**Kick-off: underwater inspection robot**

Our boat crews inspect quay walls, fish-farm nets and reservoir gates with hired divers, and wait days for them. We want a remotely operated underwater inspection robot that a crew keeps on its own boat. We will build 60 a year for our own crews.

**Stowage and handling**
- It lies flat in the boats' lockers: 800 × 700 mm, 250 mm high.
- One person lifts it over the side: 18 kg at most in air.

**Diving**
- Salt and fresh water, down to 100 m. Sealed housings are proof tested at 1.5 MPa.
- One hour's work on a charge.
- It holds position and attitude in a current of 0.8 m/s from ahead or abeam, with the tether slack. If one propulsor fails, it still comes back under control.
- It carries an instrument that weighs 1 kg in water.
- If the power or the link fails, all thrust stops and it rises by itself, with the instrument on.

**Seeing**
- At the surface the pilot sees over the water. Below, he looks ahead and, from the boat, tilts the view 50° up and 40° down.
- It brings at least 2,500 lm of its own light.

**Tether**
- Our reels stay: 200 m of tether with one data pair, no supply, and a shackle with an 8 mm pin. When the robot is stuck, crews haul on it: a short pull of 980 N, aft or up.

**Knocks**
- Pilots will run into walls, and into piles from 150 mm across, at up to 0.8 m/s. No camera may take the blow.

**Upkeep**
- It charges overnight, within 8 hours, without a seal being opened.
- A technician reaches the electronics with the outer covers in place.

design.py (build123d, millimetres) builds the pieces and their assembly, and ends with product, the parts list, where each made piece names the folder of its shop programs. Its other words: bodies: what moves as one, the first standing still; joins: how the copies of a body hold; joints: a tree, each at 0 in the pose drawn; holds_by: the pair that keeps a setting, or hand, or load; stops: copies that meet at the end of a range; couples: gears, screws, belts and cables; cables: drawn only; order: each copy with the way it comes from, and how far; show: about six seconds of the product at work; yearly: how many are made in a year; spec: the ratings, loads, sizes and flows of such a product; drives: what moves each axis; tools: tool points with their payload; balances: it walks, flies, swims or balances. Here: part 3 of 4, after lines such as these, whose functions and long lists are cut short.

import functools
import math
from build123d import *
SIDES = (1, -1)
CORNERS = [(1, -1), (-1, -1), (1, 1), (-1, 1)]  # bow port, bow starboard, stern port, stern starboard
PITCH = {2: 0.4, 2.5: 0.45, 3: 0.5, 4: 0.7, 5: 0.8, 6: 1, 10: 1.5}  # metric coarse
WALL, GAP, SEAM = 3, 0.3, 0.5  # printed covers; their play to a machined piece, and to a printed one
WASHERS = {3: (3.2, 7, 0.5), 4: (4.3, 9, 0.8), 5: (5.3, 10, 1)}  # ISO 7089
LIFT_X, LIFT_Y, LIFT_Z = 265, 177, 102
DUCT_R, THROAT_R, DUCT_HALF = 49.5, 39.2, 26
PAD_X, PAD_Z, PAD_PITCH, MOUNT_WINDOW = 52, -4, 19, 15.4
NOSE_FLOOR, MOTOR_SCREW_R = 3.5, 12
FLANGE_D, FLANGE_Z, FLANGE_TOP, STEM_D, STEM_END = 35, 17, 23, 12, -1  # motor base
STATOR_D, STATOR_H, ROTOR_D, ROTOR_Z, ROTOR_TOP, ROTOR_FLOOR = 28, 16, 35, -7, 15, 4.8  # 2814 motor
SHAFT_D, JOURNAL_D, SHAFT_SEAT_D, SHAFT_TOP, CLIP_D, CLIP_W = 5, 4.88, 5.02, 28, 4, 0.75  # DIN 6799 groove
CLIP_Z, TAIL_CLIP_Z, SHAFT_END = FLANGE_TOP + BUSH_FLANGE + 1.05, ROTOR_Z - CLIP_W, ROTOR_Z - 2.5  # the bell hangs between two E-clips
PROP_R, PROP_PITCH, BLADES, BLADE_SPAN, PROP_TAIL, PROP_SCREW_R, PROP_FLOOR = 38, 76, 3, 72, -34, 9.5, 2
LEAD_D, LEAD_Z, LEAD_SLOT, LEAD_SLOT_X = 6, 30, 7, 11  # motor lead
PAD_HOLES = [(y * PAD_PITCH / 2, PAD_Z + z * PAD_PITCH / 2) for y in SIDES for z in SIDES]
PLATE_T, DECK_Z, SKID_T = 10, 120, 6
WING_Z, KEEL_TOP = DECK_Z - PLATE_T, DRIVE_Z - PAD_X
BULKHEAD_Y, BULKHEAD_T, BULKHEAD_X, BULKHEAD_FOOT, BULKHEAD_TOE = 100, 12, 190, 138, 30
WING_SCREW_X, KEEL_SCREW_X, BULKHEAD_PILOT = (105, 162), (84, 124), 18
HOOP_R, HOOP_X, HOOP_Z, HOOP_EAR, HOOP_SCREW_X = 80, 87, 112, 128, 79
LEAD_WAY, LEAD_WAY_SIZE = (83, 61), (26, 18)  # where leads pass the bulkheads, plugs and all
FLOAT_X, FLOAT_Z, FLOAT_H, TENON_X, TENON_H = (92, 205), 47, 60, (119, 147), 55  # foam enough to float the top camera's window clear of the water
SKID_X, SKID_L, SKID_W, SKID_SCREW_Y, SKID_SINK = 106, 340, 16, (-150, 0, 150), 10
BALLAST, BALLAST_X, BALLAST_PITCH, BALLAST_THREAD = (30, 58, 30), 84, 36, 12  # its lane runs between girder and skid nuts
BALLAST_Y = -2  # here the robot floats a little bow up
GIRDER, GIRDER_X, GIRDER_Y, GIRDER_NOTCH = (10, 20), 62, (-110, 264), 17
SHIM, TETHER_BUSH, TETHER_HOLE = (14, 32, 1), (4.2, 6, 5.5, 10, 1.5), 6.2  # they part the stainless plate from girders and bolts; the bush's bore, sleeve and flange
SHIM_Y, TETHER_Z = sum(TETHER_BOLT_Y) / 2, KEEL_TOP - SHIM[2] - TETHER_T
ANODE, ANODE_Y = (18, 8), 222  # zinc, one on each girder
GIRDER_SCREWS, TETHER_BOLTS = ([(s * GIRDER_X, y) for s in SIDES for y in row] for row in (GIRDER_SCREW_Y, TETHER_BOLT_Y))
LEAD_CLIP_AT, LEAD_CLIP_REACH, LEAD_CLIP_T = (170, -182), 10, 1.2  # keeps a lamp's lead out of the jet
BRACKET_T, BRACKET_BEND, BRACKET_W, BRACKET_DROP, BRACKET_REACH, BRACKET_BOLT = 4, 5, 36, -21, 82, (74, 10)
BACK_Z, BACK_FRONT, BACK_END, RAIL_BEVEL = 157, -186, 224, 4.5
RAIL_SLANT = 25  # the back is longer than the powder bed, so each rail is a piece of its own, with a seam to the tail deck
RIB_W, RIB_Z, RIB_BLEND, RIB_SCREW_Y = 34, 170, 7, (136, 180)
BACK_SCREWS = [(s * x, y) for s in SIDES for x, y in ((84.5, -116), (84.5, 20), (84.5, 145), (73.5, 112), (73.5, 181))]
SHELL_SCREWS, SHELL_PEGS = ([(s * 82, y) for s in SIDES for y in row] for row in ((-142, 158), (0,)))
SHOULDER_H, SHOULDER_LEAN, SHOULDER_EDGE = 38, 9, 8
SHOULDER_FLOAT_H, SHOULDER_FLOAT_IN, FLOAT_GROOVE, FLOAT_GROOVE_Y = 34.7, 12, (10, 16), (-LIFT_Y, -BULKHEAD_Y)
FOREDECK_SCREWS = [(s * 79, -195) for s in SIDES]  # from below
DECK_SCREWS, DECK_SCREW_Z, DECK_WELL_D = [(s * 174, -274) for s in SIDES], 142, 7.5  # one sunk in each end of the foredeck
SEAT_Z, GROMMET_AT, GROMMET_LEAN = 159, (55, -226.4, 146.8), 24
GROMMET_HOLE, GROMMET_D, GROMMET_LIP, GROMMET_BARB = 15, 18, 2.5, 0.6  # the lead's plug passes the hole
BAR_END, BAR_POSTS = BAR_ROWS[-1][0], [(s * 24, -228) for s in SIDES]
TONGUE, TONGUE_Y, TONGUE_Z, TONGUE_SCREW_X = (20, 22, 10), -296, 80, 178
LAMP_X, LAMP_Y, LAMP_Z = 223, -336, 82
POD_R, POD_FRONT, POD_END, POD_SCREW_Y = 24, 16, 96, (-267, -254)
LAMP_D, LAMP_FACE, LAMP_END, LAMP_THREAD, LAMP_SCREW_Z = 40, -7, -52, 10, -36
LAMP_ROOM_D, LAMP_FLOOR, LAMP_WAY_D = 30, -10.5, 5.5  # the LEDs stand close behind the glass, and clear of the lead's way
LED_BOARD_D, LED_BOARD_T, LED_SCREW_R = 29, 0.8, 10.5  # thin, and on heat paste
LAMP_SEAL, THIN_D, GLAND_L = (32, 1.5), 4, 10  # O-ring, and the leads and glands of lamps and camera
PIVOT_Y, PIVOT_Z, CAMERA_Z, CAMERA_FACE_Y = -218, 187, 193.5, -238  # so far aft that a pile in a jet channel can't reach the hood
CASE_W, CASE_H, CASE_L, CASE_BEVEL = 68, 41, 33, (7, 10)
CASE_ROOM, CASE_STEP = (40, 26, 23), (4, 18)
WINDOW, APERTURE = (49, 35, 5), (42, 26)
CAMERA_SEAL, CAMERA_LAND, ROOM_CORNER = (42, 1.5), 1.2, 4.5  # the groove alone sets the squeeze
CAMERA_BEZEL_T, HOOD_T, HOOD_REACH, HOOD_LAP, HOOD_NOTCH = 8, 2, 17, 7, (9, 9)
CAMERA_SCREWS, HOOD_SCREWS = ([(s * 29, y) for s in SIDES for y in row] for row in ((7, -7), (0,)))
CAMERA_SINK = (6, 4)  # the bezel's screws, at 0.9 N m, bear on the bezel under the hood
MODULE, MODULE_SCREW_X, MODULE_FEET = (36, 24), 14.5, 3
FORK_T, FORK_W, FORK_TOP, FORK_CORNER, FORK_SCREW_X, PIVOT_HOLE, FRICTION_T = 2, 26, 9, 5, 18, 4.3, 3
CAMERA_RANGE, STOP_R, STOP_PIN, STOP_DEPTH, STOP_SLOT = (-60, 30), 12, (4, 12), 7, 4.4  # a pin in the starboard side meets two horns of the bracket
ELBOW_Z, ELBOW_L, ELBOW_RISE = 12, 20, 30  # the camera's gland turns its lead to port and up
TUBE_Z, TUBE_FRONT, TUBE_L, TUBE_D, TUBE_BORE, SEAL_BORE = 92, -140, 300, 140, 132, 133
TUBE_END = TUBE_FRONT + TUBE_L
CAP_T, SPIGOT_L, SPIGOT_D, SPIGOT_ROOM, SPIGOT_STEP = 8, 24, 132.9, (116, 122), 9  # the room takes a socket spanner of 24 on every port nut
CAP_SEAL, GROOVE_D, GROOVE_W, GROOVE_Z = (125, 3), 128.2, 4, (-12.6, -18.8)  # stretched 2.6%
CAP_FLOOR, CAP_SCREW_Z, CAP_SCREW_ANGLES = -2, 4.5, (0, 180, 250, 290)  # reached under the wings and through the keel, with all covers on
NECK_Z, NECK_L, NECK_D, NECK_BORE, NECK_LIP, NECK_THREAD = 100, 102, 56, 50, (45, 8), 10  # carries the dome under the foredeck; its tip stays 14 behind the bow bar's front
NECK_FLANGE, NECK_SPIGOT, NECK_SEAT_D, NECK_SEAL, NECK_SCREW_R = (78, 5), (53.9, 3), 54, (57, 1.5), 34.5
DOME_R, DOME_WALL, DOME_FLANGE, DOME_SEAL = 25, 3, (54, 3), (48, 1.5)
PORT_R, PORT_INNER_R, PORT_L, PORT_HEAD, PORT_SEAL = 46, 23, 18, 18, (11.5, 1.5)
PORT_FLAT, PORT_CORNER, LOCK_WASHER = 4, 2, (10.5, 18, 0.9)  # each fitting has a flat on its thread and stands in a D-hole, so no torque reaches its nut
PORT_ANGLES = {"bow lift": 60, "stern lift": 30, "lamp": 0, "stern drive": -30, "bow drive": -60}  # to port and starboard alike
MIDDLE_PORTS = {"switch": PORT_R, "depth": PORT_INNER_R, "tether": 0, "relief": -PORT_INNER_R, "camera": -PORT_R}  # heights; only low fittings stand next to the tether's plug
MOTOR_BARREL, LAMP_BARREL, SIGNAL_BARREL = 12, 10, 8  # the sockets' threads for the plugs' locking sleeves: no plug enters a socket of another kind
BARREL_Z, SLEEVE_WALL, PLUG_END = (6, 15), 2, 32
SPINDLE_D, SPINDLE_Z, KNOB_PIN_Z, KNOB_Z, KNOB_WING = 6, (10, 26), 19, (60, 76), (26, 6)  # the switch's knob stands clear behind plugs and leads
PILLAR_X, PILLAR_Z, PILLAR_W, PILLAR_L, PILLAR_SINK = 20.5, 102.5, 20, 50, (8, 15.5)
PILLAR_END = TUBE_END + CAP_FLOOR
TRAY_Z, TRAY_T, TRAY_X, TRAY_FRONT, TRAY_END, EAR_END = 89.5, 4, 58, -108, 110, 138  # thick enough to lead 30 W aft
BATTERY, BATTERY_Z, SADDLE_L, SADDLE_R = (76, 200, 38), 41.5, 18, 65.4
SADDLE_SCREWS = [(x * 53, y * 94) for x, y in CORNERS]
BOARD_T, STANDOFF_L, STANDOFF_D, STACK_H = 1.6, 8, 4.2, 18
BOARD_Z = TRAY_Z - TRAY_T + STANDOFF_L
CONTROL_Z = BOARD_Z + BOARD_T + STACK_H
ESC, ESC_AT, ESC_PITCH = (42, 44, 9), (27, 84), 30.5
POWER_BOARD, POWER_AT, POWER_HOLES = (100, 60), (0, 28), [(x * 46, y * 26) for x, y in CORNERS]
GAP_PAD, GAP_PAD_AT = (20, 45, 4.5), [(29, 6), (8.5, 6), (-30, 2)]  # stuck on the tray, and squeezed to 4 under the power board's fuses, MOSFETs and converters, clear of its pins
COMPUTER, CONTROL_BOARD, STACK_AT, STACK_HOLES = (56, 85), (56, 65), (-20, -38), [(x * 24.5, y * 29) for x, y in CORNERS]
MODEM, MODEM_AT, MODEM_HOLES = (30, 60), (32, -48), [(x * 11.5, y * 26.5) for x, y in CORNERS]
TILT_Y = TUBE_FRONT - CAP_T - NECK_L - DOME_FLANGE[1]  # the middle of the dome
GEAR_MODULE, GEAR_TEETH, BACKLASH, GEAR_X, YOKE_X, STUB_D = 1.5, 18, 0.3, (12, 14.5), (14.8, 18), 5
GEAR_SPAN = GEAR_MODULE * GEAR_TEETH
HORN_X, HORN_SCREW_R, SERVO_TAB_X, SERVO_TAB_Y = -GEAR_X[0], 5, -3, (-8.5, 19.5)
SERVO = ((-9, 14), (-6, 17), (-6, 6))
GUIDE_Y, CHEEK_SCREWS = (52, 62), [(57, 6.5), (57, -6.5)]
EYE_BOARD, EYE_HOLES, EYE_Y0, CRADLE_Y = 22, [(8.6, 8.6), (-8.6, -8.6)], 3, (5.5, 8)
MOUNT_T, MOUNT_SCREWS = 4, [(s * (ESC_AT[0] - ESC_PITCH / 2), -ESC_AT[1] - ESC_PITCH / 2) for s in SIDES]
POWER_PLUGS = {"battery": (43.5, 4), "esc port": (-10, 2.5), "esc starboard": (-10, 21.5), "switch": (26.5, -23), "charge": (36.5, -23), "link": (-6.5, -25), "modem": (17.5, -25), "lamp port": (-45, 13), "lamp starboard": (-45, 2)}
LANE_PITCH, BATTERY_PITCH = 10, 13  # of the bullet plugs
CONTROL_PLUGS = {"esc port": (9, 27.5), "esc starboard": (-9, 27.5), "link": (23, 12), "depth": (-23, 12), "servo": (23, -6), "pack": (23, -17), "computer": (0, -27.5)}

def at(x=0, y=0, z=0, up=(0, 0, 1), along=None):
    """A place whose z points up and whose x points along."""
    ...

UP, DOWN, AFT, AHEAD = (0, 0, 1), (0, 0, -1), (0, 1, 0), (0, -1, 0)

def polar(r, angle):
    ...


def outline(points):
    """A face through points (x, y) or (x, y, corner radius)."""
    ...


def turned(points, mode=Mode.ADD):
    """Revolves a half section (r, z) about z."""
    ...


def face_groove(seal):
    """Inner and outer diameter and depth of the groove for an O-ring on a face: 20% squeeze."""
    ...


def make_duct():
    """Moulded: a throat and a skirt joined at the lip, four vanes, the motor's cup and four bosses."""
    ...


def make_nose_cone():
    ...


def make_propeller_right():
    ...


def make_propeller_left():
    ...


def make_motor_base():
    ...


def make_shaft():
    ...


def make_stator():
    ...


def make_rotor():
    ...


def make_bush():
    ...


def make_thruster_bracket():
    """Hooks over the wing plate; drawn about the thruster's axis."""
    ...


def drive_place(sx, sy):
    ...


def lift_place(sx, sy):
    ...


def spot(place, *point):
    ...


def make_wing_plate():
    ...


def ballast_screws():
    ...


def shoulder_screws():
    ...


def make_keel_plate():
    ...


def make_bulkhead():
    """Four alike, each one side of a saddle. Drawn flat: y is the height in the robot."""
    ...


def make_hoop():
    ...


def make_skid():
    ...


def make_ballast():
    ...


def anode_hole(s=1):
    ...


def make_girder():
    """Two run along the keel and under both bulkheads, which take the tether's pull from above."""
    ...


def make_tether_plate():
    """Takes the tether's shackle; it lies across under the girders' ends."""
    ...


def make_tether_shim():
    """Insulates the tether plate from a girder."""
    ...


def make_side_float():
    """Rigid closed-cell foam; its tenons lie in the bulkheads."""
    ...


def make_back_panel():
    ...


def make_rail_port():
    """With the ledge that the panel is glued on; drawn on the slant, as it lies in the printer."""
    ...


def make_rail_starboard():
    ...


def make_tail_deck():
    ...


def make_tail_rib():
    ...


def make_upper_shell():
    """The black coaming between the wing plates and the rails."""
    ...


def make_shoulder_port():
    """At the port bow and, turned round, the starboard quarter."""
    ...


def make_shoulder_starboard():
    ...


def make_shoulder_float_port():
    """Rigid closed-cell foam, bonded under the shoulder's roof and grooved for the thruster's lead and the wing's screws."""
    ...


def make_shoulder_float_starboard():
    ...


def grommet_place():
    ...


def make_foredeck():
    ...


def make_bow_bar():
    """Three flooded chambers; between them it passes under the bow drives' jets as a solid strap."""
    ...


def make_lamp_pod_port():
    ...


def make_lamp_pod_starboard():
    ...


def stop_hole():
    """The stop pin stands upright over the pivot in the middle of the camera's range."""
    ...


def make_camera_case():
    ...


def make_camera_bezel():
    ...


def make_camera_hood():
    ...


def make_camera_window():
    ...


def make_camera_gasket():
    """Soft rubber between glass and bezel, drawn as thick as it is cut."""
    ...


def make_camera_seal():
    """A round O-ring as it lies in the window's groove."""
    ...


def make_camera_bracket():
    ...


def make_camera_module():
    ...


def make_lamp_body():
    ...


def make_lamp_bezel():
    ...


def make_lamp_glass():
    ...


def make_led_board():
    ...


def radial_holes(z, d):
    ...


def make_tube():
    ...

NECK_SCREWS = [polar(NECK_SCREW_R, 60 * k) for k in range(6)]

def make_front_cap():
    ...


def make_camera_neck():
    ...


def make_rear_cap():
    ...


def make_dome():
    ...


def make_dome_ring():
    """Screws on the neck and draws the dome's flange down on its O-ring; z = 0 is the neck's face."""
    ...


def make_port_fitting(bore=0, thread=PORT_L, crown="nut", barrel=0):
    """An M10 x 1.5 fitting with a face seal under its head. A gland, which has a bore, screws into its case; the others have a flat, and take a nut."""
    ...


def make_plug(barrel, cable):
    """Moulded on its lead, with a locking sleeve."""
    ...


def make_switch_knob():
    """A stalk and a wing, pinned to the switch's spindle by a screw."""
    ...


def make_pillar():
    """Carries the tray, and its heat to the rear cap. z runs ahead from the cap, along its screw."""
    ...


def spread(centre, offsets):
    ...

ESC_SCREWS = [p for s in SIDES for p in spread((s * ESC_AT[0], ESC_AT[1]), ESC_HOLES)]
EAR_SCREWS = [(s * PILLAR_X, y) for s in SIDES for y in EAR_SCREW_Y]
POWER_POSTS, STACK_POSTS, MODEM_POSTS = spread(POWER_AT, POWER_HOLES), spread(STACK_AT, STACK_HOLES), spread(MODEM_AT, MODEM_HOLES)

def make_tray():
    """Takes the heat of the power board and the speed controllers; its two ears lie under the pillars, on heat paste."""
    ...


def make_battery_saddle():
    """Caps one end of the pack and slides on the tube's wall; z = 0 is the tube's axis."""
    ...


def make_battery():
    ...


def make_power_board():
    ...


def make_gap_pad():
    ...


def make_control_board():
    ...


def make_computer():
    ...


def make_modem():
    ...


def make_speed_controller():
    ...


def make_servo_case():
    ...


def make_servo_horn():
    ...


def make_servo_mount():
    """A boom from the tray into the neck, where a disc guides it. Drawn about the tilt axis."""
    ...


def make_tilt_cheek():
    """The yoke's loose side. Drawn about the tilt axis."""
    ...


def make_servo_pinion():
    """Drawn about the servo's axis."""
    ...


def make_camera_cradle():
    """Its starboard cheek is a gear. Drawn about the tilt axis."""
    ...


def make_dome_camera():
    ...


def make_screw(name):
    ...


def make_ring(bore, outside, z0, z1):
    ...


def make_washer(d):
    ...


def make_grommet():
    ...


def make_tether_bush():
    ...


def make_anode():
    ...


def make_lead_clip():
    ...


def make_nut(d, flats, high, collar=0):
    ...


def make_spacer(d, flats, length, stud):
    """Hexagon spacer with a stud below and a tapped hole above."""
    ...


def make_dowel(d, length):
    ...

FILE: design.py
def make_clinch_nut():
    with BuildPart() as nut:
        turned([(1.5, -0.9), (STANDOFF_D / 2, -0.9), (STANDOFF_D / 2, 0), (3.15, 0), (3.15, 1.5), (1.5, 1.5)])
    return nut.part

def make_e_clip():
    with BuildPart() as clip:
        add(make_ring(CLIP_D, 9, 0, 0.7))
        extrude(outline([(0, 0), (6, -5), (6, 5)]), 0.7, mode=Mode.SUBTRACT)
    return clip.part


def make_o_ring(bore, cord):
    with BuildPart() as ring:
        Torus((bore + cord) / 2, cord / 2)
    return ring.part


# ---------------------------------------------------------------- where each copy lies

THRUSTERS = [lift_place(*c) for c in CORNERS] + [drive_place(*c) for c in CORNERS]
THRUSTER_NAMES = [f"{end} {side} {job}" for job in ("lift", "drive") for end in ("bow", "stern") for side in ("port", "starboard")]
RIGHT_HANDED = [0, 3, 4, 7]  # neighbours turn opposite ways
LEFT_HANDED = [k for k in range(8) if k not in RIGHT_HANDED]
LAMPS = [at(s * LAMP_X, LAMP_Y, LAMP_Z, AHEAD) for s in SIDES]
CAMERA = at(0, CAMERA_FACE_Y, CAMERA_Z, AHEAD)
FRONT_CAP, REAR_CAP = at(0, TUBE_FRONT, TUBE_Z, AHEAD), at(0, TUBE_END, TUBE_Z, AFT, (-1, 0, 0))
NECK, DOME = at(0, TUBE_FRONT - CAP_T, NECK_Z, AHEAD), at(0, TILT_Y + DOME_FLANGE[1], NECK_Z, AHEAD)
TILT, SERVO_AXIS = Pos(0, TILT_Y, NECK_Z), Pos(0, TILT_Y + GEAR_SPAN, NECK_Z)
HALF_TURN = [Rot(0, 0, 0), Rot(0, 0, 180)]
CAP_FACE_Y = TUBE_END + CAP_T


def within(places, *inner):
    return [p * i for p in places for i in inner]


def standing(points, z, up=UP):
    return [at(x, y, z, up) for x, y in points]


def port(job, s=1):
    """The seat of a fitting on the rear cap."""
    x, z = (0, MIDDLE_PORTS[job]) if job in MIDDLE_PORTS else polar(PORT_R, PORT_ANGLES[job])
    return at(s * x, CAP_FACE_Y, TUBE_Z + z, AFT)


def ring_seat(seal):
    return face_groove(seal)[2] / 2


SHOULDER_FLOATS = within(HALF_TURN, Pos(0, 0, DECK_Z + SHOULDER_H - WALL - SHOULDER_FLOAT_H))
STATIONS = [at(0, s * BULKHEAD_Y + BULKHEAD_T / 2, 0, AHEAD) for s in SIDES]
LEAD_CLIPS = [at(s * LEAD_CLIP_AT[0], LEAD_CLIP_AT[1], WING_Z, DOWN, (s, 0, 0)) for s in SIDES]
MOTOR_PORTS = [port(f"{end} {job}", s) for job in ("lift", "drive") for end in ("bow", "stern") for s in SIDES]
THIN_PORTS = [port("lamp", 1), port("lamp", -1), port("camera")]
ALL_PORTS = MOTOR_PORTS + THIN_PORTS + [port("relief"), port("tether"), port("switch"), port("depth")]
GLANDS = within(LAMPS, at(z=LAMP_END, up=DOWN)) + [CAMERA * Rot(0, 0, ELBOW_RISE) * at(z=-CASE_L, up=DOWN)]
PILLARS = [at(s * PILLAR_X, PILLAR_END, PILLAR_Z, AHEAD) for s in SIDES]
GIRDERS = [Pos(s * GIRDER_X, 0, KEEL_TOP) for s in SIDES]
ANODES = [girder * anode_hole(s) for girder, s in zip(GIRDERS, SIDES)]
SKID_SCREWS = [(s * SKID_X, y) for s in SIDES for y in SKID_SCREW_Y]
BRACKET_BOLTS = [spot(p, -BRACKET_BOLT[0], s * BRACKET_BOLT[1], 0)[:2] for p in THRUSTERS[:4] for s in SIDES]
PIVOTS = [at(s * CASE_W / 2, PIVOT_Y, PIVOT_Z, (s, 0, 0)) for s in SIDES]
pad_places = lambda out: [at(-PAD_X - out, y, z, (-1, 0, 0)) for y, z in PAD_HOLES]

PLACES = {
    "Duct": THRUSTERS, "Nose cone": THRUSTERS, "Motor base": THRUSTERS, "Stator": THRUSTERS, "Rotor": THRUSTERS, "Shaft": THRUSTERS,
    "Propeller right": [THRUSTERS[k] for k in RIGHT_HANDED], "Propeller left": [THRUSTERS[k] for k in LEFT_HANDED],
    "Bush": within(THRUSTERS, Pos(0, 0, FLANGE_TOP), at(z=STEM_END, up=DOWN)),
    "Shaft washer": within(THRUSTERS, Pos(0, 0, CLIP_Z - 1)),
    "Shaft clip": within(THRUSTERS, *[Pos(0, 0, z + 0.025) for z in (CLIP_Z, TAIL_CLIP_Z)]),
    "Duct insert": within(THRUSTERS, *pad_places(0)),
    "Motor screw": within(THRUSTERS, *[Pos(0, s * MOTOR_SCREW_R, DUCT_HALF + NOSE_FLOOR) for s in SIDES]),
    "Propeller screw": within(THRUSTERS, *[at(s * PROP_SCREW_R, 0, ROTOR_Z - PROP_FLOOR, DOWN) for s in SIDES]),
    "Thruster bracket": THRUSTERS[:4],
    "Lift screw": within(THRUSTERS[:4], *pad_places(BRACKET_T)),
    "Drive washer": within(THRUSTERS[4:], *pad_places(PLATE_T)),
    "Drive screw": within(THRUSTERS[4:], *pad_places(PLATE_T + WASHERS[3][2])),
    "Bracket bolt": standing(BRACKET_BOLTS, DECK_Z + BRACKET_T),
    "Bracket washer": standing(BRACKET_BOLTS, WING_Z, DOWN),
    "Bracket nut": standing(BRACKET_BOLTS, WING_Z - WASHERS[4][2], DOWN),

    "Wing plate": within(HALF_TURN, Pos(0, 0, WING_Z)),
    "Keel plate": [Pos(0, 0, SKID_T)],
    "Bulkhead": within(HALF_TURN, *STATIONS), "Hoop": STATIONS,
    "Side float": within(HALF_TURN, Pos(0, 0, FLOAT_Z)),
    "Skid": [at(s * SKID_X, 0, SKID_T, DOWN) for s in SIDES],
    "Ballast": standing([(s * BALLAST_X, BALLAST_Y) for s in SIDES], KEEL_TOP + BALLAST[2], DOWN),
    "Girder": GIRDERS, "Tether shim": within(GIRDERS, Pos(0, SHIM_Y, -SHIM[2])), "Tether plate": [Pos(0, 0, TETHER_Z)],
    "Anode": ANODES, "Anode screw": within(ANODES, Pos(0, 0, ANODE[1])),
    "Wing screw": standing([(sx * x, sy * BULKHEAD_Y) for sx, sy in CORNERS for x in WING_SCREW_X], DECK_Z),
    "Keel screw": standing([(sx * x, sy * BULKHEAD_Y) for sx, sy in CORNERS for x in KEEL_SCREW_X], SKID_T, DOWN),
    "Hoop screw": standing([(sx * HOOP_SCREW_X, sy * BULKHEAD_Y) for sx, sy in CORNERS], HOOP_EAR),
    "Skid screw": standing(SKID_SCREWS, 0.52, DOWN),
    "Skid washer": standing(SKID_SCREWS, KEEL_TOP),
    "Skid nut": standing(SKID_SCREWS, KEEL_TOP + WASHERS[4][2]),
    "Ballast washer": standing(ballast_screws(), SKID_T, DOWN),
    "Ballast screw": standing(ballast_screws(), SKID_T - WASHERS[5][2], DOWN),
    "Girder washer": standing(GIRDER_SCREWS, SKID_T, DOWN),
    "Girder screw": standing(GIRDER_SCREWS, SKID_T - WASHERS[4][2], DOWN),
    "Tether bush": standing(TETHER_BOLTS, TETHER_Z, DOWN),
    "Tether washer": standing(TETHER_BOLTS, TETHER_Z - TETHER_BUSH[4], DOWN) + standing(TETHER_BOLTS, KEEL_TOP + GIRDER[1]),
    "Tether bolt": standing(TETHER_BOLTS, TETHER_Z - TETHER_BUSH[4] - WASHERS[4][2], DOWN),
    "Tether nut": standing(TETHER_BOLTS, KEEL_TOP + GIRDER[1] + WASHERS[4][2]),

    "Upper shell": [Pos()], "Rail port": [Rot(-RAIL_SLANT, 0, 0)], "Rail starboard": [Rot(-RAIL_SLANT, 0, 0)], "Tail deck": [Pos()], "Back panel": [Pos()], "Tail rib": [Pos()], "Foredeck": [Pos()],
    "Shoulder port": HALF_TURN, "Shoulder starboard": HALF_TURN,
    "Shoulder float port": SHOULDER_FLOATS, "Shoulder float starboard": SHOULDER_FLOATS,
    "Bow bar": [Pos()], "Lamp pod port": [Pos()], "Lamp pod starboard": [Pos()],
    "Rib screw": standing([(0, y) for y in RIB_SCREW_Y], RIB_Z - WALL, DOWN),
    "Back screw": standing(BACK_SCREWS, BACK_Z - WALL, DOWN),
    "Cover screw": standing(SHELL_SCREWS + FOREDECK_SCREWS + shoulder_screws(), WING_Z, DOWN),
    "Deck screw": standing(DECK_SCREWS, DECK_SCREW_Z),
    "Bar screw": standing(BAR_POSTS, SKID_T, DOWN),
    "Pod screw": standing([(s * LAMP_X, y) for s in SIDES for y in POD_SCREW_Y], DECK_Z),
    "Tongue screw": standing([(s * TONGUE_SCREW_X, TONGUE_Y) for s in SIDES], TONGUE_Z - TONGUE[2] / 2 - 4, DOWN),

    "Lamp body": LAMPS, "Lamp bezel": LAMPS,
    "Lamp glass": within(LAMPS, Pos(0, 0, LAMP_FACE)),
    "Lamp seal": within(LAMPS, Pos(0, 0, LAMP_FACE - ring_seat(LAMP_SEAL))),
    "LED board": within(LAMPS, Pos(0, 0, LAMP_FLOOR)),
    "LED screw": within(LAMPS, *[Pos(s * LED_SCREW_R, 0, LAMP_FLOOR + LED_BOARD_T) for s in SIDES]),
    "Lamp screw": standing([(s * LAMP_X, LAMP_Y - LAMP_SCREW_Z) for s in SIDES], LAMP_Z - POD_R - 1, DOWN),
    "Gland": GLANDS[:2], "Elbow gland": GLANDS[2:], "Grommet": [grommet_place()],
    "Lead clip": LEAD_CLIPS, "Clip screw": within(LEAD_CLIPS, Pos(0, 0, LEAD_CLIP_T)),

    "Camera case": [CAMERA], "Camera bezel": [CAMERA], "Camera hood": [CAMERA],
    "Camera seal": [CAMERA * Pos(0, 0, -ring_seat(CAMERA_SEAL))],
    "Camera window": [CAMERA], "Camera gasket": [CAMERA * Pos(0, 0, WINDOW[2])], "Stop pin": [CAMERA * stop_hole() * Pos(0, 0, -STOP_DEPTH)],
    "Camera module": [CAMERA * Pos(0, 0, -CASE_ROOM[2])],
    "Module screw": within([CAMERA], *[Pos(s * MODULE_SCREW_X, 0, MODULE_FEET + BOARD_T - CASE_ROOM[2]) for s in SIDES]),
    "Camera screw": within([CAMERA], *standing(CAMERA_SCREWS, CAMERA_BEZEL_T - CAMERA_SINK[1])),
    "Hood screw": within([CAMERA], *standing(HOOD_SCREWS, CAMERA_BEZEL_T + HOOD_T)),
    "Camera bracket": [Pos(0, PIVOT_Y, SEAT_Z)],
    "Fork screw": standing([(s * FORK_SCREW_X, PIVOT_Y) for s in SIDES], SEAT_Z + FORK_T),
    "Friction washer": PIVOTS,
    "Wave washer": within(PIVOTS, Pos(0, 0, FRICTION_T + FORK_T)),
    "Pivot screw": within(PIVOTS, Pos(0, 0, FRICTION_T + FORK_T + 0.5)),

    "Tube": [at(0, TUBE_END, TUBE_Z, AHEAD)], "Front cap": [FRONT_CAP], "Rear cap": [REAR_CAP],
    "Cap seal": within([FRONT_CAP, REAR_CAP], *[Pos(0, 0, z) for z in GROOVE_Z]),
    "Cap screw": within([FRONT_CAP, REAR_CAP], *radial_holes(-CAP_SCREW_Z, TUBE_D)),
    "Camera neck": [NECK], "Neck seal": [NECK * Pos(0, 0, -ring_seat(NECK_SEAL))],
    "Neck screw": within([NECK], *standing(NECK_SCREWS, NECK_FLANGE[1])),
    "Dome": [DOME], "Dome ring": [DOME], "Dome seal": [DOME * Pos(0, 0, -ring_seat(DOME_SEAL))],
    "Motor socket": MOTOR_PORTS, "Motor plug": MOTOR_PORTS, "Lamp socket": THIN_PORTS[:2], "Lamp plug": THIN_PORTS[:2], "Signal socket": THIN_PORTS[2:], "Signal plug": THIN_PORTS[2:],
    "Relief valve": [port("relief")], "Tether socket": [port("tether")], "Main switch": [port("switch")], "Depth sensor": [port("depth")],
    "Switch knob": [port("switch") * Rot(0, 0, 180)], "Knob screw": [at(0, CAP_FACE_Y + KNOB_PIN_Z, TUBE_Z + PORT_R + 6.5)],
    "Port seal": within(ALL_PORTS + GLANDS, Pos(0, 0, ring_seat(PORT_SEAL))),
    "Port washer": within(ALL_PORTS, at(z=CAP_FLOOR - CAP_T, up=DOWN)),
    "Port nut": within(ALL_PORTS, at(z=CAP_FLOOR - CAP_T - LOCK_WASHER[2], up=DOWN)),

    "Pillar": PILLARS,
    "Pillar screw": within(PILLARS, Pos(0, 0, PILLAR_L - PILLAR_SINK[1])),
    "Tray screw": standing(EAR_SCREWS, TRAY_Z - TRAY_T, DOWN),
    "Tray": [Pos(0, 0, TRAY_Z - TRAY_T)],
    "Clinch nut": standing(ESC_SCREWS + MOUNT_SCREWS, TRAY_Z - TRAY_T, DOWN),
    "Standoff": standing(POWER_POSTS + MODEM_POSTS, TRAY_Z - TRAY_T),
    "Small standoff": standing(STACK_POSTS, TRAY_Z - TRAY_T),
    "Battery": [Pos(0, 0, BATTERY_Z)],
    "Battery saddle": within(HALF_TURN, Pos(0, 0, TUBE_Z)),
    "Saddle screw": standing(SADDLE_SCREWS, TRAY_Z),
    "Speed controller": [Pos(s * ESC_AT[0], ESC_AT[1], TRAY_Z) for s in SIDES],
    "Controller screw": standing(ESC_SCREWS, TRAY_Z + ESC[2]),
    "Gap pad": standing(spread(POWER_AT, GAP_PAD_AT), TRAY_Z),
    "Power board": [Pos(*POWER_AT, BOARD_Z)], "Modem": [Pos(*MODEM_AT, BOARD_Z)], "Computer": [Pos(*STACK_AT, BOARD_Z)], "Control board": [Pos(*STACK_AT, CONTROL_Z)],
    "Board screw": standing(POWER_POSTS + MODEM_POSTS, BOARD_Z + BOARD_T),
    "Stack spacer": standing(STACK_POSTS, BOARD_Z + BOARD_T),
    "Stack screw": standing(STACK_POSTS, CONTROL_Z + BOARD_T),
    "Servo mount": [TILT], "Tilt cheek": [TILT], "Camera cradle": [TILT], "Dome camera": [TILT], "Servo case": [SERVO_AXIS], "Servo horn": [SERVO_AXIS], "Servo pinion": [SERVO_AXIS],
    "Cheek screw": within([TILT], *[at(-YOKE_X[1], y, z, (-1, 0, 0)) for y, z in CHEEK_SCREWS]),
    "Mount screw": standing(MOUNT_SCREWS, TRAY_Z + MOUNT_T),
    "Servo screw": within([SERVO_AXIS], *[at(SERVO_TAB_X - 2, y, 0, (-1, 0, 0)) for y in SERVO_TAB_Y]),
    "Horn screw": within([SERVO_AXIS], *[at(-GEAR_X[1], 0, s * HORN_SCREW_R, (-1, 0, 0)) for s in SIDES]),
    "Lens screw": within([TILT], *[at(x, EYE_Y0 - BOARD_T, z, AHEAD) for x, z in EYE_HOLES]),
}

SCREWS = {
    "Motor screw": "ISO4762 M3x12", "Propeller screw": "ISO4762 M3x6", "Lift screw": "ISO4762 M3x10", "Drive screw": "ISO4762 M3x16", "Bracket bolt": "ISO7380 M4x25",
    "Wing screw": "TAPPING 4.2x25", "Keel screw": "TAPPING 4.2x25", "Hoop screw": "TAPPING 4.2x32", "Skid screw": "ISO10642 M4x25", "Ballast screw": "ISO7380 M5x20", "Tether bolt": "ISO4762 M4x40",
    "Anode screw": "ISO4762 M4x16", "Deck screw": "TAPPING 3.5x32",
    "Girder screw": "ISO7380 M4x20", "Hood screw": "ISO7380 M3x8", "Knob screw": "TAPPING 2.2x13", "Tray screw": "ISO4762 M3x10", "Cheek screw": "TAPPING 2.9x9.5",
    "Rib screw": "TAPPING 2.9x13", "Back screw": "TAPPING 3.5x13", "Cover screw": "TAPPING 3.5x22", "Bar screw": "TAPPING 4.2x25", "Pod screw": "TAPPING 4.2x22", "Tongue screw": "TAPPING 3.5x13",
    "Clip screw": "TAPPING 4.2x9.5", "LED screw": "ISO4762 M2x5", "Lamp screw": "ISO7380 M4x12", "Module screw": "ISO4762 M3x10", "Camera screw": "ISO4762 M3x10", "Fork screw": "TAPPING 4.2x13", "Pivot screw": "ISO4762 M4x12",
    "Cap screw": "ISO7380 M3x8", "Neck screw": "ISO4762 M3x10", "Pillar screw": "ISO4762 M4x40", "Saddle screw": "TAPPING 2.9x13", "Controller screw": "ISO4762 M3x16", "Board screw": "ISO4762 M3x6",
    "Stack screw": "ISO4762 M2.5x6", "Mount screw": "ISO4762 M3x10", "Servo screw": "TAPPING 2.2x6.5", "Horn screw": "ISO4762 M2x5", "Lens screw": "TAPPING 2.2x6.5",
}


def copies(name, piece):
    return [place * piece for place in PLACES[name]]


def screws(name):
    return copies(name, make_screw(SCREWS[name]))


if __name__ == "__main__":
    assembly = Compound(children=[
        *copies("Duct", make_duct()),  # Duct
        *copies("Nose cone", make_nose_cone()),  # Nose cone
        *copies("Motor base", make_motor_base()),  # Motor base
        *copies("Stator", make_stator()),  # Stator
        *copies("Rotor", make_rotor()),  # Rotor
        *copies("Shaft", make_shaft()),  # Shaft
        *copies("Propeller right", make_propeller_right()),  # Propeller right
        *copies("Propeller left", make_propeller_left()),  # Propeller left
        *copies("Bush", make_bush()),  # Bush
        *copies("Shaft washer", make_washer(5)),  # Shaft washer
        *copies("Shaft clip", make_e_clip()),  # Shaft clip
        *copies("Duct insert", make_ring(3, 4, -7, 0)),  # Duct insert
        *screws("Motor screw"),  # Motor screw
        *screws("Propeller screw"),  # Propeller screw
        *copies("Thruster bracket", make_thruster_bracket()),  # Thruster bracket
        *screws("Lift screw"),  # Lift screw
        *copies("Drive washer", make_washer(3)),  # Drive washer
        *screws("Drive screw"),  # Drive screw
        *screws("Bracket bolt"),  # Bracket bolt
        *copies("Bracket washer", make_washer(4)),  # Bracket washer
        *copies("Bracket nut", make_nut(4, 7, 3.2, 1.8)),  # Bracket nut
        *copies("Wing plate", make_wing_plate()),  # Wing plate
        *copies("Keel plate", make_keel_plate()),  # Keel plate
        *copies("Bulkhead", make_bulkhead()),  # Bulkhead
        *copies("Hoop", make_hoop()),  # Hoop
        *copies("Side float", make_side_float()),  # Side float
        *copies("Skid", make_skid()),  # Skid
        *copies("Ballast", make_ballast()),  # Ballast
        *copies("Girder", make_girder()),  # Girder
        *copies("Tether plate", make_tether_plate()),  # Tether plate
        *screws("Wing screw"),  # Wing screw
        *screws("Keel screw"),  # Keel screw
        *screws("Hoop screw"),  # Hoop screw
        *screws("Skid screw"),  # Skid screw
        *copies("Skid washer", make_washer(4)),  # Skid washer
        *copies("Skid nut", make_nut(4, 7, 3.2, 1.8)),  # Skid nut
        *copies("Ballast washer", make_washer(5)),  # Ballast washer
        *screws("Ballast screw"),  # Ballast screw
        *copies("Girder washer", make_washer(4)),  # Girder washer
        *screws("Girder screw"),  # Girder screw
        *copies("Tether shim", make_tether_shim()),  # Tether shim
        *copies("Tether bush", make_tether_bush()),  # Tether bush
        *copies("Tether washer", make_washer(4)),  # Tether washer
        *screws("Tether bolt"),  # Tether bolt
        *copies("Tether nut", make_nut(4, 7, 3.2, 1.8)),  # Tether nut
        *copies("Anode", make_anode()),  # Anode
        *screws("Anode screw"),  # Anode screw
        *copies("Upper shell", make_upper_shell()),  # Upper shell
        *copies("Rail port", make_rail_port()),  # Rail port
        *copies("Rail starboard", make_rail_starboard()),  # Rail starboard
        *copies("Tail deck", make_tail_deck()),  # Tail deck
        *copies("Back panel", make_back_panel()),  # Back panel
        *copies("Tail rib", make_tail_rib()),  # Tail rib
        *copies("Foredeck", make_foredeck()),  # Foredeck
        *copies("Shoulder port", make_shoulder_port()),  # Shoulder port
        *copies("Shoulder starboard", make_shoulder_starboard()),  # Shoulder starboard
        *copies("Shoulder float port", make_shoulder_float_port()),  # Shoulder float port
        *copies("Shoulder float starboard", make_shoulder_float_starboard()),  # Shoulder float starboard
        *copies("Bow bar", make_bow_bar()),  # Bow bar
        *copies("Lamp pod port", make_lamp_pod_port()),  # Lamp pod port
        *copies("Lamp pod starboard", make_lamp_pod_starboard()),  # Lamp pod starboard
        *screws("Rib screw"),  # Rib screw
        *screws("Back screw"),  # Back screw
        *screws("Cover screw"),  # Cover screw
        *screws("Deck screw"),  # Deck screw
        *screws("Bar screw"),  # Bar screw
        *screws("Pod screw"),  # Pod screw
        *screws("Tongue screw"),  # Tongue screw
        *copies("Lamp body", make_lamp_body()),  # Lamp body
        *copies("Lamp bezel", make_lamp_bezel()),  # Lamp bezel
        *copies("Lamp glass", make_lamp_glass()),  # Lamp glass
        *copies("Lamp seal", make_o_ring(*LAMP_SEAL)),  # Lamp seal
        *copies("LED board", make_led_board()),  # LED board
        *screws("LED screw"),  # LED screw
        *screws("Lamp screw"),  # Lamp screw
        *copies("Gland", make_port_fitting(THIN_D, GLAND_L)),  # Gland
        *copies("Elbow gland", make_port_fitting(THIN_D, GLAND_L, "elbow")),  # Elbow gland
        *copies("Grommet", make_grommet()),  # Grommet
        *copies("Lead clip", make_lead_clip()),  # Lead clip
        *screws("Clip screw"),  # Clip screw
        *copies("Camera case", make_camera_case()),  # Camera case
        *copies("Camera bezel", make_camera_bezel()),  # Camera bezel
        *copies("Camera hood", make_camera_hood()),  # Camera hood
        *copies("Camera seal", make_camera_seal()),  # Camera seal
        *copies("Camera window", make_camera_window()),  # Camera window
        *copies("Camera gasket", make_camera_gasket()),  # Camera gasket
        *copies("Camera module", make_camera_module()),  # Camera module
        *screws("Module screw"),  # Module screw
        *screws("Camera screw"),  # Camera screw
        *screws("Hood screw"),  # Hood screw
        *copies("Stop pin", make_dowel(*STOP_PIN)),  # Stop pin
        *copies("Camera bracket", make_camera_bracket()),  # Camera bracket
        *screws("Fork screw"),  # Fork screw
        *copies("Friction washer", make_ring(4.3, 16, 0, FRICTION_T)),  # Friction washer
        *copies("Wave washer", make_ring(4.3, 9, 0, 0.5)),  # Wave washer
        *screws("Pivot screw"),  # Pivot screw
        *copies("Tube", make_tube()),  # Tube
        *copies("Front cap", make_front_cap()),  # Front cap
        *copies("Rear cap", make_rear_cap()),  # Rear cap
        *copies("Cap seal", make_o_ring(GROOVE_D, CAP_SEAL[1])),  # Cap seal
        *screws("Cap screw"),  # Cap screw
        *copies("Dome", make_dome()),  # Dome
        *copies("Dome ring", make_dome_ring()),  # Dome ring
        *copies("Dome seal", make_o_ring(*DOME_SEAL)),  # Dome seal
        *copies("Camera neck", make_camera_neck()),  # Camera neck
        *copies("Neck seal", make_o_ring(*NECK_SEAL)),  # Neck seal
        *screws("Neck screw"),  # Neck screw
        *copies("Motor socket", make_port_fitting(crown="barrel", barrel=MOTOR_BARREL)),  # Motor socket
        *copies("Motor plug", make_plug(MOTOR_BARREL, LEAD_D)),  # Motor plug
        *copies("Lamp socket", make_port_fitting(crown="barrel", barrel=LAMP_BARREL)),  # Lamp socket
        *copies("Lamp plug", make_plug(LAMP_BARREL, THIN_D)),  # Lamp plug
        *copies("Signal socket", make_port_fitting(crown="barrel", barrel=SIGNAL_BARREL)),  # Signal socket
        *copies("Signal plug", make_plug(SIGNAL_BARREL, THIN_D)),  # Signal plug
        *copies("Relief valve", make_port_fitting(crown="valve")),  # Relief valve
        *copies("Tether socket", make_port_fitting(crown="socket")),  # Tether socket
        *copies("Main switch", make_port_fitting(crown="spindle")),  # Main switch
        *copies("Switch knob", make_switch_knob()),  # Switch knob
        *screws("Knob screw"),  # Knob screw
        *copies("Depth sensor", make_port_fitting(crown="plug")),  # Depth sensor
        *copies("Port seal", make_o_ring(*PORT_SEAL)),  # Port seal
        *copies("Port washer", make_ring(*LOCK_WASHER[:2], 0, LOCK_WASHER[2])),  # Port washer
        *copies("Port nut", make_nut(10, 16, 5)),  # Port nut
        *copies("Pillar", make_pillar()),  # Pillar
        *screws("Pillar screw"),  # Pillar screw
        *copies("Tray", make_tray()),  # Tray
        *screws("Tray screw"),  # Tray screw
        *copies("Clinch nut", make_clinch_nut()),  # Clinch nut
        *copies("Standoff", make_ring(3, STANDOFF_D, 0, STANDOFF_L)),  # Standoff
        *copies("Small standoff", make_ring(2.5, STANDOFF_D, 0, STANDOFF_L)),  # Small standoff
        *copies("Battery", make_battery()),  # Battery
        *copies("Battery saddle", make_battery_saddle()),  # Battery saddle
        *screws("Saddle screw"),  # Saddle screw
        *copies("Speed controller", make_speed_controller()),  # Speed controller
        *screws("Controller screw"),  # Controller screw
        *copies("Gap pad", make_gap_pad()),  # Gap pad
        *copies("Power board", make_power_board()),  # Power board
        *copies("Modem", make_modem()),  # Modem
        *copies("Computer", make_computer()),  # Computer
        *copies("Control board", make_control_board()),  # Control board
        *screws("Board screw"),  # Board screw
        *copies("Stack spacer", make_spacer(2.5, 5, STACK_H, 6)),  # Stack spacer
        *screws("Stack screw"),  # Stack screw
        *copies("Servo mount", make_servo_mount()),  # Servo mount
        *copies("Servo case", make_servo_case()),  # Servo case
        *copies("Servo horn", make_servo_horn()),  # Servo horn
        *copies("Servo pinion", make_servo_pinion()),  # Servo pinion
        *copies("Camera cradle", make_camera_cradle()),  # Camera cradle

        *copies("Tilt cheek", make_tilt_cheek()),  # Tilt cheek
        *screws("Cheek screw"),  # Cheek screw
        *copies("Dome camera", make_dome_camera()),  # Dome camera
        *screws("Mount screw"),  # Mount screw
        *screws("Servo screw"),  # Servo screw
        *screws("Horn screw"),  # Horn screw
        *screws("Lens screw"),  # Lens screw
    ])


# ---------------------------------------------------------------- the product

def copy(name, *numbers):
    """Names of some copies of a piece, counted from 0, or of all."""
    return [f"{name}-{k + 1}" for k in numbers or range(len(PLACES[name]))]


def share(name, k, of=8):
    """The copies of a piece that belong to the k-th of several like units."""
    each = len(PLACES[name]) // of
    return copy(name, *range(k * each, (k + 1) * each))


def way(place, x, y, z):
    return [round(b - a, 5) for a, b in zip(place.position, (place * Pos(x, y, z)).position)]


def put(names, side=None, travel=40):
    return {"put": names, "from": list(side), "travel": travel} if side else {"put": names}


def drive_in(name, *numbers, travel=35, sign=1):
    """Steps that bring copies in along their own axes, those that lie alike in one step."""
    steps = {}
    for k in numbers or range(len(PLACES[name])):
        steps.setdefault(tuple(way(PLACES[name][k], 0, 0, sign)), []).append(f"{name}-{k + 1}")
    return [put(names, side, travel) for side, names in steps.items()]


def group(name, *steps):
    return {"group": name, "steps": list(steps)}


def propeller(k):
    return f"Propeller right-{RIGHT_HANDED.index(k) + 1}" if k in RIGHT_HANDED else f"Propeller left-{LEFT_HANDED.index(k) + 1}"


def thruster_steps(k):
    name, p = THRUSTER_NAMES[k], THRUSTERS[k]
    nose, tail, four = way(p, 0, 0, 1), way(p, 0, 0, -1), range(4 * k, 4 * k + 4)
    mounting = [put(copy("Thruster bracket", k), way(p, -1, 0, 0)), *drive_in("Lift screw", *four)] if k < 4 else []
    return [group(f"{name} motor", put(copy("Motor base", k)), *drive_in("Bush", 2 * k, 2 * k + 1), put(copy("Stator", k) + copy("Rotor", k), tail), put(copy("Shaft", k), tail, 50),
                  put(copy("Shaft washer", k), nose), put(share("Shaft clip", k), way(p, -1, 0, 0), 25)),
            group(name, put(copy("Duct", k)), *drive_in("Duct insert", *four), put([f"@{name} motor"], tail, 70), put(copy("Nose cone", k), nose, 60), *drive_in("Motor screw", 2 * k, 2 * k + 1),
                  put([propeller(k)], tail, 60), *drive_in("Propeller screw", 2 * k, 2 * k + 1), *mounting)]


def gland_steps(k):
    n = len(ALL_PORTS) + k
    return [*drive_in("Port seal", n), *(drive_in("Gland", k) if k < 2 else drive_in("Elbow gland"))]


def lamp_steps(k, side):
    return [group(f"{side} lamp", put(copy("Lamp body", k)), *gland_steps(k), put(copy("LED board", k), AHEAD), *drive_in("LED screw", 2 * k, 2 * k + 1), put(copy("Lamp seal", k), AHEAD),
                  put(copy("Lamp glass", k), AHEAD), put(copy("Lamp bezel", k), AHEAD)),
            group(f"{side} pod", put([f"Lamp pod {side}-1"]), put([f"@{side} lamp"], AHEAD, 80), *drive_in("Lamp screw", k))]


FITTINGS = [c for n in ("Motor socket", "Lamp socket", "Signal socket", "Relief valve", "Tether socket", "Main switch", "Depth sensor") for c in copy(n)]
SHOULDERS = {f"{side} shoulder {k}": (f"Shoulder {side}-{k}", f"Shoulder float {side}-{k}") for side in ("port", "starboard") for k in (1, 2)}
PORT, STARBOARD = (1, 0, 0), (-1, 0, 0)
ORDER = [
    *[step for k in range(8) for step in thruster_steps(k)],
    *lamp_steps(0, "port"), *lamp_steps(1, "starboard"),
    group("top camera", put(copy("Camera case")), *drive_in("Stop pin"), *gland_steps(2), put(copy("Camera module"), AHEAD), *drive_in("Module screw"),
          *[put(copy(n), AHEAD) for n in ("Camera seal", "Camera window", "Camera gasket", "Camera bezel")], *drive_in("Camera screw"), put(copy("Camera hood"), AHEAD), *drive_in("Hood screw")),
    group("rear cap", put(copy("Rear cap")), put(copy("Cap seal", 2), AHEAD), put(copy("Cap seal", 3), AHEAD), *drive_in("Port seal", *range(len(ALL_PORTS))), put(FITTINGS, AFT), *drive_in("Port washer"), *drive_in("Port nut"),
          *drive_in("Switch knob"), *drive_in("Knob screw"), *drive_in("Pillar"), *drive_in("Pillar screw", travel=60)),
    group("front cap", put(copy("Front cap")), put(copy("Cap seal", 0), AFT), put(copy("Cap seal", 1), AFT), put(copy("Neck seal"), AHEAD), put(copy("Camera neck"), AHEAD), *drive_in("Neck screw", travel=125),
          *[put(copy(n), AHEAD) for n in ("Dome seal", "Dome", "Dome ring")]),
    group("tilt unit", put(copy("Servo mount")), put(copy("Servo case"), STARBOARD), *drive_in("Servo screw"), put(copy("Servo horn"), STARBOARD), put(copy("Servo pinion"), STARBOARD), *drive_in("Horn screw"),
          put(copy("Camera cradle"), STARBOARD, 50), put(copy("Tilt cheek"), STARBOARD), *drive_in("Cheek screw"), put(copy("Dome camera"), AHEAD), *drive_in("Lens screw")),
    group("pack", put(copy("Battery")), put(copy("Battery saddle", 0), AFT), put(copy("Battery saddle", 1), AHEAD)),
    group("electronics", put(copy("Tray")), *drive_in("Clinch nut"), *drive_in("Standoff", sign=-1), *drive_in("Small standoff", sign=-1), put(["@rear cap"], AFT, 60), *drive_in("Tray screw"),
          put(["@pack"], DOWN, 70), *drive_in("Saddle screw"), put(copy("Speed controller"), UP), *drive_in("Controller screw"), *drive_in("Gap pad"), put(["Power board-1", "Modem-1", "Computer-1"], UP), *drive_in("Board screw"),
          *drive_in("Stack spacer"), put(copy("Control board"), UP), *drive_in("Stack screw"), put(["@tilt unit"], UP, 60), *drive_in("Mount screw")),
    group("housing", put(copy("Tube")), put(["@front cap"], AHEAD, 80), put(["@electronics"], AFT, 460), *drive_in("Cap screw")),
    *[group(name, put([cover]), put([foam], DOWN, 50)) for name, (cover, foam) in SHOULDERS.items()],
    group("tail", put(copy("Tail deck")), put(copy("Tail rib"), UP), *drive_in("Rib screw")),
    group("back", put(copy("Upper shell")), put(["Rail port-1", "Rail starboard-1"], UP), put(["@tail"], UP, 60), *drive_in("Back screw"), put(copy("Back panel"), UP)),
    group("bow", put(copy("Bow bar")), put(["@port pod"], PORT, 60), put(["@starboard pod"], STARBOARD, 60), *drive_in("Tongue screw")),
    *[group(f"{side} wing", put(copy("Bulkhead", 2 * k)), put(copy("Side float", k), (0, -SIDES[k], 0)), put(copy("Bulkhead", 2 * k + 1), (0, -SIDES[k], 0)), put(copy("Wing plate", k), UP),
            *drive_in("Wing screw", *[n for n, p in enumerate(PLACES["Wing screw"]) if p.position.X * SIDES[k] > 0])) for k, side in enumerate(("port", "starboard"))],
    *[group(f"{side} girder", put(copy("Girder", k)), *drive_in("Anode", k), *drive_in("Anode screw", k)) for k, side in enumerate(("port", "starboard"))],
    put(copy("Keel plate")), put(copy("Skid"), DOWN), *drive_in("Skid screw"), *drive_in("Skid washer"), *drive_in("Skid nut"), put(copy("Ballast"), UP), *drive_in("Ballast washer"), *drive_in("Ballast screw"),
    put(["@port girder"], UP), put(["@starboard girder"], UP), *drive_in("Girder washer"), *drive_in("Girder screw"),
    put(copy("Tether shim"), DOWN), put(copy("Tether plate"), DOWN), *drive_in("Tether bush"), *drive_in("Tether washer"), *drive_in("Tether bolt", travel=50), *drive_in("Tether nut"),
    put(["@port wing"], UP, 60), put(["@starboard wing"], UP, 60), *drive_in("Keel screw"),
    *[put([f"@{name}"], way(p, 0, 0, 1), 140) for name, p in zip(THRUSTER_NAMES[4:6], THRUSTERS[4:6])],
    *[{"put": [f"@{name}"], "path": [way(p, 0, 0, 32), [0, 140, 0]]} for name, p in zip(THRUSTER_NAMES[6:], THRUSTERS[6:])], *drive_in("Drive washer"), *drive_in("Drive screw"),
    *[put([f"@{name}"], UP, 80) for name in THRUSTER_NAMES[:4]], *drive_in("Bracket bolt"), *drive_in("Bracket washer"), *drive_in("Bracket nut"),
    put(["@housing"], UP, 160), put(copy("Hoop"), UP, 80), *drive_in("Hoop screw"),
    *[put([f"@{name}"], UP, 90) for name in SHOULDERS], put(["@back"], UP, 90), put(copy("Foredeck"), UP, 90), *drive_in("Cover screw"), *drive_in("Deck screw", travel=45),
    put(["@bow"], AHEAD, 140), *drive_in("Bar screw"), *drive_in("Pod screw"), *drive_in("Lead clip"), *drive_in("Clip screw"),
    put(copy("Camera bracket"), UP), *drive_in("Fork screw"), put(["@top camera"], UP, 60), put(copy("Friction washer"), AFT, 25), *drive_in("Wave washer"), *drive_in("Pivot screw"),
    *drive_in("Grommet", travel=20), put(copy("Motor plug") + copy("Lamp plug") + copy("Signal plug"), AFT, 110),
]


def lead(d, *points, finish="black rubber", ends=("frame", "frame")):
    """A cable through (point, direction) pairs; ends names the bodies that hold its first and last point."""
    bodies = [ends[0], *["frame"] * (len(points) - 2), ends[1]]
    return {"d": d, "finish": finish, "through": [[b, [round(v, 2) for v in p], [round(v, 3) for v in w]] for b, (p, w) in zip(bodies, points)]}


def flipped(s, *points):
    return [((s * p[0], *p[1:]), (s * w[0], *w[1:])) for p, w in points]


def hop(a, b):
    """An arch from one upright socket to a lower one."""
    return (a, UP), (((a[0] + b[0]) / 2, (a[1] + b[1]) / 2, a[2] + 16), (b[0] - a[0], b[1] - a[1], 0)), ((*b[:2], a[2] - 2), DOWN), (b, DOWN)


def plug_end(place):
    return spot(place, 0, 0, PLUG_END), AHEAD


def socket_end(place):
    return spot(place, 0, 0, -PORT_L), AHEAD


def plug(job, high, board="power"):
    """Where a lead goes down into a socket of one of the two boards."""
    (x, y), (u, v), z = (POWER_AT, POWER_PLUGS[job], BOARD_Z) if board == "power" else (STACK_AT, CONTROL_PLUGS[job], CONTROL_Z)
    return (x + u, y + v, z + BOARD_T + high)


def along_keel(x, z):
    """Through both bulkheads."""
    return [((LEAD_WAY[0] + x, s * (BULKHEAD_Y + BULKHEAD_T / 2), LEAD_WAY[1] + z), AFT) for s in (-1, 1)]


def motor_lead(k):
    p, s = THRUSTERS[k], CORNERS[k % 4][0]
    start = [(spot(p, -LEAD_SLOT_X, 0, STATOR_H), way(p, -0.3, 0, 1)), (spot(p, -31, 0, LEAD_Z + 0.5), way(p, -1, 0, 0))]
    z, esc_y, esc_z = LIFT_Z + LEAD_Z, ESC_AT[1] + ESC[1] / 2, TRAY_Z + ESC[2]
    outside = [
        [((95, -LIFT_Y, z), STARBOARD), ((72, -154, 139), AFT), ((72, 0, 140), AFT), ((72, 197, 140), AFT), ((47, 223, 136), (-1, 0, -0.15))],
        [((95, LIFT_Y, z), STARBOARD), ((76, 198, 130), (-0.03, 1, -0.15)), ((58, 220, 122), (-1, 0, -0.38))],
        [((105, -226, 19.5), (-1, 1, 0)), ((78, -190, 26), (0, 1, 0.2)), *along_keel(0, -9), ((75, 198, 49), AFT), ((49, 224, 49), STARBOARD)],
        [((99, 243, 20), (-1, 0.15, 0)), ((70, 241, 50), (-0.6, -0.2, 0.8))],
    ][k // 2]
    inside = [  # four cross over, so that a blown lane leaves a diagonal pair of lifts and a pair of drives
        [((0, 128, 133), (-1, -0.6, 0)), ((-27, 98, esc_z), (0, -0.4, -1))],
        [((0, 128, 126), (1, -0.6, 0)), ((27, 98, esc_z), (0, -0.4, -1))],
        [((35, 99, esc_z), (0, -0.8, -1))],
        [((-35, 99, esc_z), (0, -0.8, -1))],
        [((34, 128, 70), (0.35, -0.6, 1)), ((38, esc_y, esc_z - 4), (0, -1, 0.3))],
        [((8, 120, 46), PORT), ((44, 128, 72), (0.4, -0.3, 1)), ((45, esc_y, esc_z - 4), (0, -1, 0.4))],
        [((0, 138, 70), STARBOARD), ((-34, 128, 70), (-0.35, -0.6, 1)), ((-38, esc_y, esc_z - 4), (0, -1, 0.3))],
        [((-45, esc_y, esc_z - 4), (0, -1, 0.4))],
    ][k]
    return [lead(LEAD_D, *start, *flipped(s, *outside), plug_end(MOTOR_PORTS[k])), lead(4, socket_end(MOTOR_PORTS[k]), *inside, finish="blue rubber")]


def lamp_lead(k):
    s, socket = SIDES[k], plug(("lamp port", "lamp starboard")[k], 6)
    outside = [((LAMP_X, LAMP_Y - LAMP_FLOOR, LAMP_Z), AFT), ((LAMP_X, LAMP_Y + POD_END - 4, LAMP_Z), AFT), ((200, -213, 98), (-1, 0.8, 0.6)), (spot(LEAD_CLIPS[0], LEAD_CLIP_REACH, 0, THIN_D / 2 + LEAD_CLIP_T), AFT),
               ((172, -140, 98), (-0.8, 1, -0.4)), ((110, -128, 74), (-1, 0, -0.3)), *along_keel(2, 8), ((75, 200, 77), AFT), ((60.5, 217, 84.5), (-1, 0, 0.5))]
    inside = [((50 * s, 108, 106), (0, -1, 0.4)), ((44 * s, 78, 120), (-0.4 * s, -1, 0.3))] + ([((0, 60, 146), STARBOARD), ((-40, 44, 124), (-0.5, -0.3, -1))] if s > 0 else [((-45, 48, 123), AHEAD)])
    return [lead(THIN_D, *flipped(s, *outside), plug_end(THIN_PORTS[k])), lead(2.5, socket_end(THIN_PORTS[k]), *inside, (socket, DOWN), finish="white rubber")]


def camera_lead():
    """Out of the elbow, in a loop down through the foredeck, and aft beside the other leads."""
    elbow = [(spot(CAMERA, 0, 0, MODULE_FEET - CASE_ROOM[2]), AFT), (spot(GLANDS[2], 0, 0, ELBOW_Z), AFT)]
    loop = lead(THIN_D, (spot(GLANDS[2], ELBOW_L, 0, ELBOW_Z), way(GLANDS[2], 1, 0, 0)), ((52, -196, 211), PORT), ((74, -208, 192), (-0.1, -0.5, -1)),
                *[(spot(grommet_place(), 0, 0, z), way(grommet_place(), 0, 0, -1)) for z in (GROMMET_LIP, -WALL - GROMMET_LIP)], ((56, -190, 92), (0.2, 0.8, -1)), ((77, -140, 60), AFT), *along_keel(-5, 0),
                ((62, 140, 48), (-0.6, 1, -0.5)), ((40, 185, 26), (-0.3, 1, -0.1)), ((16, 219, 34), (-1, 0, 0.7)), plug_end(THIN_PORTS[2]), ends=("top camera", "frame"))
    return [lead(2.5, *elbow, finish="white rubber", ends=("top camera", "top camera")), loop]


def cables():
    esc_z, servo, pack = TRAY_Z + ESC[2], plug("servo", 5, "control"), plug("battery", 16)
    inner = lambda job: socket_end(port(job))
    on = lambda centre, x, y, z: (centre[0] + x, centre[1] + y, BOARD_Z + z)
    tilt = lambda x, y, z: (x, TILT_Y + y, NECK_Z + z)
    pole = lambda job, s: (plug(job, 16)[0] + s * LANE_PITCH / 2, *plug(job, 16)[1:])
    poles = ((1, "red rubber"), (-1, "black rubber"))
    return [
        *[c for k in range(8) for c in motor_lead(k)], *[c for k in range(2) for c in lamp_lead(k)], *camera_lead(),
        lead(2.5, inner("camera"), ((-7, 126, 80), (0, -0.3, 1)), ((-7, 100, 130), (0, -1, 0.7)), ((-6, 20, 152), AHEAD), ((-4, -62, 142), AHEAD), (on(STACK_AT, 19, -45, BOARD_T + 15.5), DOWN), finish="white rubber"),
        *[lead(6.5, ((47, -44, BATTERY_Z + 24 + 4 * s), (0.2, 1, 0)), ((56, -19 - 4 * s, TRAY_Z + 2), (0, 0.1, 1)), ((43 - s, 9 + 2 * s, 132.5 + 4.5 * s), (-0.15, 1, 0)),
               ((pack[0], pack[1] + s * BATTERY_PITCH / 2, pack[2]), DOWN), finish=colour) for s, colour in poles],
        lead(2, ((48, -46, BATTERY_Z + 34), (0.3, 1, 0.5)), ((54, -32, TRAY_Z), UP), ((46, -40, 124), (-1, -0.6, 0.7)), ((16, -54, 135), STARBOARD), (plug("pack", 5, "control"), DOWN), finish="white rubber"),
        *[lead(4.5, *hop(pole(job, s), (side * ESC_AT[0] + 4 * s, ESC_AT[1] - 12, esc_z)), finish=colour) for side, job in ((1, "esc port"), (-1, "esc starboard")) for s, colour in poles],
        *[lead(2, (plug(job, 5, "control"), UP), ((side * 14, 30, 137), AFT), ((side * (ESC_AT[0] - 16), ESC_AT[1], esc_z), DOWN), finish="grey rubber") for side, job in ((1, "esc port"), (-1, "esc starboard"))],
        lead(2.5, (plug("link", 6), UP), ((-1, -7, 130), (0.3, -1, 0.3)), (plug("link", 6, "control"), DOWN), finish="red rubber"),
        lead(2, (plug("modem", 6), UP), (on(MODEM_AT, -4, 25, 11), DOWN), finish="red rubber"),
        lead(2, inner("tether"), ((0, 110, 112), (0, -1, 0.7)), ((24, 10, 142), AHEAD), (on(MODEM_AT, 4, 25, 11), DOWN), finish="yellow rubber"),
        lead(2.5, inner("tether"), ((6, 112, 114), (0, -1, 0.8)), ((31, 44, 138), (0.2, -1, 0)), (plug("charge", 10), DOWN), finish="orange rubber"),
        lead(2.5, inner("switch"), ((14, 90, 145), AHEAD), ((24, 30, 138), (0, -1, -0.3)), (plug("switch", 10), DOWN), finish="red rubber"),
        lead(2, inner("depth"), ((-14, 108, 126), (-0.3, -1, 0.4)), ((-32, 10, 138), AHEAD), (plug("depth", 5, "control"), DOWN), finish="green rubber"),
        lead(2.5, (plug("computer", 6, "control"), UP), ((-38, -80, 126), (-1, 0, -0.6)), ((-53, -66, 108), (0, 1, -0.4)), (on(STACK_AT, -27, -5, 7), (1, 0.4, 0)), finish="grey rubber"),
        lead(3, (on(STACK_AT, -17.5, -54, 8), AHEAD), ((-20, -108, 108), PORT), ((14, -104, 108), PORT), (on(MODEM_AT, 0, -30, 9), AFT), finish="blue rubber"),
        *[lead(1.2, ((servo[0], servo[1] + 2 * k, servo[2]), UP), ((14 + 1.4 * k, -76, 126), (0, -1, -0.3)), ((8.5 + 1.4 * k, -130, 110), (0, -1, -0.3)), (tilt(8.5 + 1.4 * k, GUIDE_Y[1], 0), AHEAD),
               (tilt(8.5 + 1.4 * k, GEAR_SPAN + SERVO[1][1], 0), AHEAD), finish=f"{colour} rubber") for k, colour in ((-1, "orange"), (0, "black"), (1, "red"))],
        lead(1.5, (tilt(0, EYE_Y0, 0), AFT), (tilt(5, 13, 6), (0.5, 0.4, 1)), (tilt(8.5, 26, 15), AFT), (tilt(8.5, GUIDE_Y[1], 15), AFT), ((-12, -124, 112), (-0.3, 1, -0.2)), (on(STACK_AT, 1, -54, 10), AFT),
             finish="white rubber", ends=("dome camera", "frame")),
    ]


def made(material, finish, **more):
    return {"material": material, "finish": finish, **more}


def thread(male, d, start, end, pitch=None):
    return {"male": male, "d": d, "pitch": pitch or PITCH[d], "from": list(start), "to": list(end)}


def fitting(name, grams, length=PORT_L, finish="black anodised"):
    return {"bought": name, "material": "aluminium 6061-T6", "finish": finish, "grams": grams, "threads": [thread(True, 10, (0, 0, 0), (0, 0, -length))]}
